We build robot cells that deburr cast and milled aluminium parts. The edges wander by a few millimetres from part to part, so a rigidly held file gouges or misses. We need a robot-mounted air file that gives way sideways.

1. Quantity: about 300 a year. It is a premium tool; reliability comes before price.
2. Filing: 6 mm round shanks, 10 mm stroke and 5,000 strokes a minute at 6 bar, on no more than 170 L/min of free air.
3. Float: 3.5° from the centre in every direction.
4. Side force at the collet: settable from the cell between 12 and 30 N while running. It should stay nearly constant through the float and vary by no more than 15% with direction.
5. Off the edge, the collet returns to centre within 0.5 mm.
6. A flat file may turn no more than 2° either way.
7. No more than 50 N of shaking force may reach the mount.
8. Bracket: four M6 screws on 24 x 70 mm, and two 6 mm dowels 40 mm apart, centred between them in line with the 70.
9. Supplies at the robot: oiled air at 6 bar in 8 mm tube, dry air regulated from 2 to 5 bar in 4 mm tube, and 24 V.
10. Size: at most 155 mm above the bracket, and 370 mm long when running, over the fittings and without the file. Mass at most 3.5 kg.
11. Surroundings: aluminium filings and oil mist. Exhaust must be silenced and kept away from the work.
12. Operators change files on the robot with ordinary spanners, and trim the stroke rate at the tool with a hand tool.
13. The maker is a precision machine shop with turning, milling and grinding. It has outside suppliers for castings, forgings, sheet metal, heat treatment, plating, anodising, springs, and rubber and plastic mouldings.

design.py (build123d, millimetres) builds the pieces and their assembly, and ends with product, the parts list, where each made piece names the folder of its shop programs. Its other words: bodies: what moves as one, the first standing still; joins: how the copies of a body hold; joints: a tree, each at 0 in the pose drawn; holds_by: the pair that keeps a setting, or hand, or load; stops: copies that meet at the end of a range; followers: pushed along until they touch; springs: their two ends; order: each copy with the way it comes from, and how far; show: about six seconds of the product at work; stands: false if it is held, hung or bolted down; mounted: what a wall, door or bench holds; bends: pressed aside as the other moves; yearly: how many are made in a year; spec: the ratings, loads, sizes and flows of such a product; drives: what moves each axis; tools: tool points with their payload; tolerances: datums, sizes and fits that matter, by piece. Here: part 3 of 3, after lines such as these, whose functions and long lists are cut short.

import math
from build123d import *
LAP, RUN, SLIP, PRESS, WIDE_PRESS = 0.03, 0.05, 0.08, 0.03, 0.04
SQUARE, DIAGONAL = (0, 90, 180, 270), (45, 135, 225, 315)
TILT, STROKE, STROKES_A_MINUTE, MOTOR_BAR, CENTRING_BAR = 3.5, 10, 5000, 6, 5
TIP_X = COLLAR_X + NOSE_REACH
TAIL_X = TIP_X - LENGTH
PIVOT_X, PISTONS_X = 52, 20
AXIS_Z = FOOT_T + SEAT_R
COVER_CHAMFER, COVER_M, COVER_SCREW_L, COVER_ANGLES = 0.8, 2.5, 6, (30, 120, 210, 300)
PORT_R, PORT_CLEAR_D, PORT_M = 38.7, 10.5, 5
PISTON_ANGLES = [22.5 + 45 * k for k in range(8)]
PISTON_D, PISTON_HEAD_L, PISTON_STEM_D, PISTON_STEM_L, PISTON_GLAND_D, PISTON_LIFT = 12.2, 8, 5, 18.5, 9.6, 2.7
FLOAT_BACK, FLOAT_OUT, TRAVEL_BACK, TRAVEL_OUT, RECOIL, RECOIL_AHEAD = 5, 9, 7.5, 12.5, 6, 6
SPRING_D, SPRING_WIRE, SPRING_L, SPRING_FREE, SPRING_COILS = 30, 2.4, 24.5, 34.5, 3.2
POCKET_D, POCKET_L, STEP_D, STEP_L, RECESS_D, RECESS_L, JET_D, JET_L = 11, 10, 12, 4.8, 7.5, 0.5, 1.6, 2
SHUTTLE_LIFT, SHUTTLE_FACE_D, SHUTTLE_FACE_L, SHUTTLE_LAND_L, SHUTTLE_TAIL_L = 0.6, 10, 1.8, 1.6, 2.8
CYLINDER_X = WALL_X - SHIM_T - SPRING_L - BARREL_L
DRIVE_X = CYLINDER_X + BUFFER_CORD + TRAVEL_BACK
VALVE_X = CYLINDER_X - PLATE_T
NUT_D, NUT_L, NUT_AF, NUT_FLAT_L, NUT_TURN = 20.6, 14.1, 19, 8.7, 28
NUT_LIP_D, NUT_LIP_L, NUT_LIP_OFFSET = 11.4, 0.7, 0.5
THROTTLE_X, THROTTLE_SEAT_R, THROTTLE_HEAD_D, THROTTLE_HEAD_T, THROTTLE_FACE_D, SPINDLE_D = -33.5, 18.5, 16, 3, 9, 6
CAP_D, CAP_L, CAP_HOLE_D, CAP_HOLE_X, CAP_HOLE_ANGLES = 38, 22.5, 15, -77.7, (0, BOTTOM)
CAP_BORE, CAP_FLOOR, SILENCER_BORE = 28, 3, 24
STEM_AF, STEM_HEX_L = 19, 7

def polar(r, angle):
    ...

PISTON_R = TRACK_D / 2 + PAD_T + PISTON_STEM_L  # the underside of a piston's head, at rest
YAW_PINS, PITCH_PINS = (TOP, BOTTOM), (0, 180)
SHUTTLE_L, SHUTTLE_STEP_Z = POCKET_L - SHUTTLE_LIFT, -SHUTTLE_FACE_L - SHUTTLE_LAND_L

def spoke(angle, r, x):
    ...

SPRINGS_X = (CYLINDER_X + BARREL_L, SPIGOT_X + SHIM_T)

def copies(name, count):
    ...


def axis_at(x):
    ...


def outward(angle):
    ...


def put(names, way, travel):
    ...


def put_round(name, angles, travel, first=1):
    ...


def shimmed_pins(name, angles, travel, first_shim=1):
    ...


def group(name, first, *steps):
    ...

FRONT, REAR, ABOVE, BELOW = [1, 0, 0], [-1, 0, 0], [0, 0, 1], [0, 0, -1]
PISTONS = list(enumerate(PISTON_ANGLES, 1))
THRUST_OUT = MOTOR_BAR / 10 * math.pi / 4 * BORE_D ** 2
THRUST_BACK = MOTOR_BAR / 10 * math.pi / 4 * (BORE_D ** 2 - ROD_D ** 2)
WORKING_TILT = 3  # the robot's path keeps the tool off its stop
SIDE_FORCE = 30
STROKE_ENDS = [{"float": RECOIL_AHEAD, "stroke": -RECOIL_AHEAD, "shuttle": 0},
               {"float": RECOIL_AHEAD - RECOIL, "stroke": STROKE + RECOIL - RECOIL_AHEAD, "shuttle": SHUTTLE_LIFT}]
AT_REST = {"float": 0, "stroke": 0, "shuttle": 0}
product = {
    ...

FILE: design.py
    # Every screw, the gimbal pins and the duct plug are fitted with medium-strength thread locker; only the collet nut, which is undone to change the file, is not.
    "joins": [
        *[[bush, "Cylinder ring-1", "press"] for bush in copies("Piston bush", 8)],
        *[[f"Piston tip-{k}", f"Centring piston-{k}", "press"] for k, _ in PISTONS],
        *[[bush, "Gimbal ring-1", "press"] for bush in copies("Pivot bush", 4)[:2]],
        *[[bush, "Carrier-1", "press"] for bush in copies("Pivot bush", 4)[2:]],
        *[[part, "Cylinder-1", "press"] for part in ("Rod bush-1", "Rod wiper-1")],
        *[[pin, "Valve seat-1", "press"] for pin in copies("Valve dowel", 2)],
        *[[pin, "Drum-1", "press"] for pin in ("Dowel-2", *copies("Foot dowel", 2))],
        ["Dowel-1", "Clamp cap-1", "press"],
        ["Front seal-1", "Motor casing-1", "press"],
        ["Clamp cap-1", "Motor casing-1", "clamp"],
        ["Drive piston-1", "Collet rod-1", "glue"],  # thread locker
        ["Inlet stem-1", "Inlet block-1", "glue"],  # thread sealant
        ["Label-1", "Drum-1", "glue"],
    ],
    "joints": [
        {"name": "yaw", "type": "hinge", "on": "frame", "moves": "gimbal", "at": axis_at(PIVOT_X), "axis": ABOVE, "range": [-TILT, TILT], "holds_by": "load"},
        {"name": "pitch", "type": "hinge", "on": "gimbal", "moves": "motor", "at": axis_at(PIVOT_X), "axis": [0, 1, 0], "range": [-TILT, TILT], "holds_by": "load"},
        {"name": "float", "type": "slide", "on": "motor", "moves": "module", "at": axis_at(CYLINDER_X), "axis": FRONT, "range": [-FLOAT_BACK, FLOAT_OUT]},
        {"name": "stroke", "type": "slide", "on": "module", "moves": "rod", "at": axis_at(DRIVE_X), "axis": FRONT, "range": [-TRAVEL_BACK, TRAVEL_OUT]},
        {"name": "shuttle", "type": "slide", "on": "module", "moves": "shuttle", "at": axis_at(VALVE_X), "axis": REAR, "range": [0, SHUTTLE_LIFT], "holds_by": "load"},
        {"name": "throttle", "type": "hinge", "on": "motor", "moves": "throttle", "at": axis_at(THROTTLE_X), "axis": BELOW,
         "holds_by": ["Throttle O-ring-1", "Inlet block-1"]},
        *[{"name": f"piston {k}", "type": "slide", "on": "frame", "moves": f"piston {k}", "at": list(spoke(angle, PISTON_R, PISTONS_X).position),
           "axis": outward(angle), "range": [0, PISTON_LIFT], "holds_by": "load"} for k, angle in PISTONS],
    ],
    "stops": [
        *[{"joint": joint, "at": side * TILT, "between": ["Carrier-1", "Stop ring-1"]} for joint in ("yaw", "pitch") for side in (-1, 1)],
        {"joint": "float", "at": FLOAT_OUT, "between": ["Cylinder-1", "Motor casing-1"]},
        {"joint": "float", "at": -FLOAT_BACK, "between": ["Valve seat-1", "Inlet block-1"]},
        {"joint": "stroke", "at": -TRAVEL_BACK, "between": ["Drive piston-1", "Rear buffer-1"]},
        {"joint": "stroke", "at": TRAVEL_OUT, "between": ["Drive piston-1", "Front buffer-1"]},
        {"joint": "shuttle", "at": 0, "between": ["Shuttle-1", "Valve plate-1"]},
        {"joint": "shuttle", "at": SHUTTLE_LIFT, "between": ["Shuttle-1", "Valve seat-1"]},
        *[{"joint": f"piston {k}", "at": 0, "between": [f"Centring piston-{k}", f"Piston bush-{k}"]} for k, _ in PISTONS],
    ],
    # Compliance air, not a spring, presses every piston toward the carrier
    "followers": [{"joint": f"piston {k}", "between": [f"Piston tip-{k}", "Carrier-1"], "toward": -1} for k, _ in PISTONS],
    "bends": [["Boot-1", "Drum-1"], ["Boot-1", "Boot ring-1"], ["Dust seal-1", "Seal seat-1"]],
    "springs": [
        {"copy": "Buffer spring-1", "from": ["motor", axis_at(SPRINGS_X[0] + SPRING_L)], "to": ["module", axis_at(SPRINGS_X[0])]},
        {"copy": "Buffer spring-2", "from": ["motor", axis_at(SPRINGS_X[1])], "to": ["module", axis_at(SPRINGS_X[1] + SPRING_L)]},
    ],
    # The tool has no electrics. Its two air supplies come from the cell and end at the push-in fittings:
    #   motor, 6 bar, oiled, 170 L/min at most: 8 mm fitting, inlet stem, throttle, valve seat, cylinder; exhaust by the flats, ducts and silencer,
    #   compliance, 2 to 5 bar, dry: 4 mm fitting, feed hole, rim gallery, eight pistons
    # The cell's dump valve in the motor line is the stop; the compliance air stays on.
    # The drive reverses itself and can't be held at a place: rated and peak are its static thrusts, speed is its mean
    "drives": [{"joint": "stroke", "by": ["Cylinder-1", "Drive piston-1"], "rated": round(THRUST_BACK), "peak": round(THRUST_OUT),
                "speed": round(2 * (STROKE + RECOIL) * STROKES_A_MINUTE / 60), "brake": False}],
    "tools": [{"on": "Collet-1", "at": axis_at(TIP_X), "payload_kg": 0.05}],
    "order": [
        group("spool", "Throttle-1", put("Throttle O-ring-1", BELOW, 30)),
        group("inlet", "Inlet block-1", put("@spool", BELOW, 40), put("Throttle bush-1", BELOW, 20), put("Spout O-ring-1", FRONT, 15)),
        group("seat", "Valve seat-1", put(copies("Valve dowel", 2), FRONT, 15), put("Shuttle-1", FRONT, 20), put("Valve plate-1", FRONT, 15)),
        group("drive piston", "Drive piston-1", put("Piston ring-1", REAR, 15)),
        group("rod bush", "Rod bush-1", put("Front buffer-1", FRONT, 45)),
        group("module", "Cylinder-1", put("Duct plug-1", FRONT, 45), put("Rod wiper-1", REAR, 75), put("@rod bush", REAR, 75),
              put("@drive piston", REAR, 115), put("Rear buffer-1", REAR, 15),
              put("@seat", REAR, 20), put(copies("Valve screw", 2), REAR, 60)),
        group("motor fitting", "Motor fitting-1", put("Motor fitting O-ring-1", FRONT, 12)),
        group("compliance fitting", "Compliance fitting-1", put("Compliance fitting O-ring-1", FRONT, 10)),
        group("chuck", "Collet nut-1", {"put": ["Collet-1"], "path": [[-1, 0, 0], [0, *polar(NUT_LIP_OFFSET, NUT_TURN)], [-25, 0, 0]]}),
        group("muffler", "Exhaust cap-1", put("Silencer-1", FRONT, 30)),
        group("air motor", "Motor casing-1", put("Front seal-1", FRONT, 20), put("Dust seal-1", REAR, 30),
              put("Spring shim-1", REAR, 130), put("Buffer spring-1", REAR, 130),
              put("@module", REAR, 175), put("Buffer spring-2", REAR, 50), put("Spring shim-2", REAR, 20),
              put("@inlet", REAR, 40), put(copies("Block screw", 4), REAR, 70),
              put("@muffler", REAR, 20), put("Inlet stem-1", REAR, 45), put("@motor fitting", REAR, 20),
              put("Collet rod-1", FRONT, 35), put("Guide nose-1", FRONT, 100), put(copies("Nose screw", 4), FRONT, 100),
              put("@chuck", FRONT, 30)),
        group("carrier", "Carrier-1", *put_round("Pivot bush", PITCH_PINS, 15, first=3)),
        group("gimbal", "Gimbal ring-1", *put_round("Pivot bush", YAW_PINS, 15), put("@carrier", FRONT, 70),
              *shimmed_pins("Inner pin", PITCH_PINS, 25, first_shim=3), put("Pivot ring-1", REAR, 70), *shimmed_pins("Outer pin", YAW_PINS, 30)),
        *[group(f"piston {k}", f"Centring piston-{k}", put(f"Piston O-ring-{k}", outward(angle), 15), put(f"Piston tip-{k}", outward(angle + 180), 10))
          for k, angle in PISTONS],
        group("centring ring", "Cylinder ring-1", *put_round("Piston bush", PISTON_ANGLES, 35),
              *[put(f"@piston {k}", outward(angle), 40) for k, angle in PISTONS],
              put("Rim O-ring-1", FRONT, 35), put("Rim O-ring-2", FRONT, 15)),
        group("cap", "Clamp cap-1", put("Dowel-1", ABOVE, 15)),
        {"put": ["Drum-1"]},
        put("Dowel-2", REAR, 10), put(copies("Foot dowel", 2), BELOW, 15), put("Foot-1", BELOW, 20), put(copies("Foot screw", 4), BELOW, 25),
        put("@gimbal", REAR, 115), put(copies("Pivot ring screw", 4), FRONT, 60),
        put("@centring ring", REAR, 45), *put_round("Wall O-ring", DIAGONAL, 10), *put_round("Wall screw", DIAGONAL, 25),
        put("Boot-1", FRONT, 50), put("Boot ring-1", FRONT, 50), put(copies("Boot ring screw", 4), FRONT, 60),
        put("Stop ring-1", REAR, 20), put("@air motor", REAR, 225), put("@cap", ABOVE, 50), put(copies("Clamp screw", 2), ABOVE, 60),
        put("Seal seat-1", REAR, 130), put("Rear cover-1", REAR, 130), *put_round("Cover screw", COVER_ANGLES, 12),
        put("@compliance fitting", REAR, 20),
        put("Label-1", ABOVE, 10),
    ],
    "show": [{"move": {**(STROKE_ENDS[step % 2] if step < 20 else AT_REST),
                       **dict(zip(("yaw", "pitch"), [round(v, 2) for v in polar(WORKING_TILT * min(1, step / 2, (20 - step) / 2), 22.5 * max(0, min(16, step - 2)))]))},
              "seconds": 0.3} for step in range(1, 21)],
    "tolerances": {"Shuttle": {"features": [{"at": [(d - LAP) / 2, 0, SHUTTLE_STEP_Z + side * SHUTTLE_LAND_L / 2], "size": "h7"}
                                            for d, side in ((POCKET_D, -1), (STEP_D, 1))]}},
    "stands": False,
    "mounted": ["Foot-1"],
    "spec": {
        "grams": 3000,
        "mates": [["Inlet stem-1", "G1/4"], ["Foot-1", "M6"]],
        "loads": [{"on": "Collet nut-1", "newtons": SIDE_FORCE, "way": [0, 1, 0], "at": axis_at(TIP_X)},
                  {"in": "Cylinder-1", "bar": MOTOR_BAR}, {"in": "Drum-1", "bar": CENTRING_BAR}],
        "flows": [
            *[{"of": "air", "bar": MOTOR_BAR, "in": axis_at(TAIL_X - STEM_HEX_L - 10), "out": [CAP_HOLE_X + 4, 0, AXIS_Z - SILENCER_BORE / 2 + 2],
               "open": {"throttle": 0, **end}, "shut": {"throttle": 90}, "bore": JET_D} for end in STROKE_ENDS],
            {"of": "air", "bar": CENTRING_BAR, "in": [-4, 0, AXIS_Z - PORT_R],
             "out": list(spoke(PISTON_ANGLES[1], PISTON_R + PISTON_HEAD_L + 1.5, PISTONS_X).position), "bore": 1.5},
        ],
    },
}
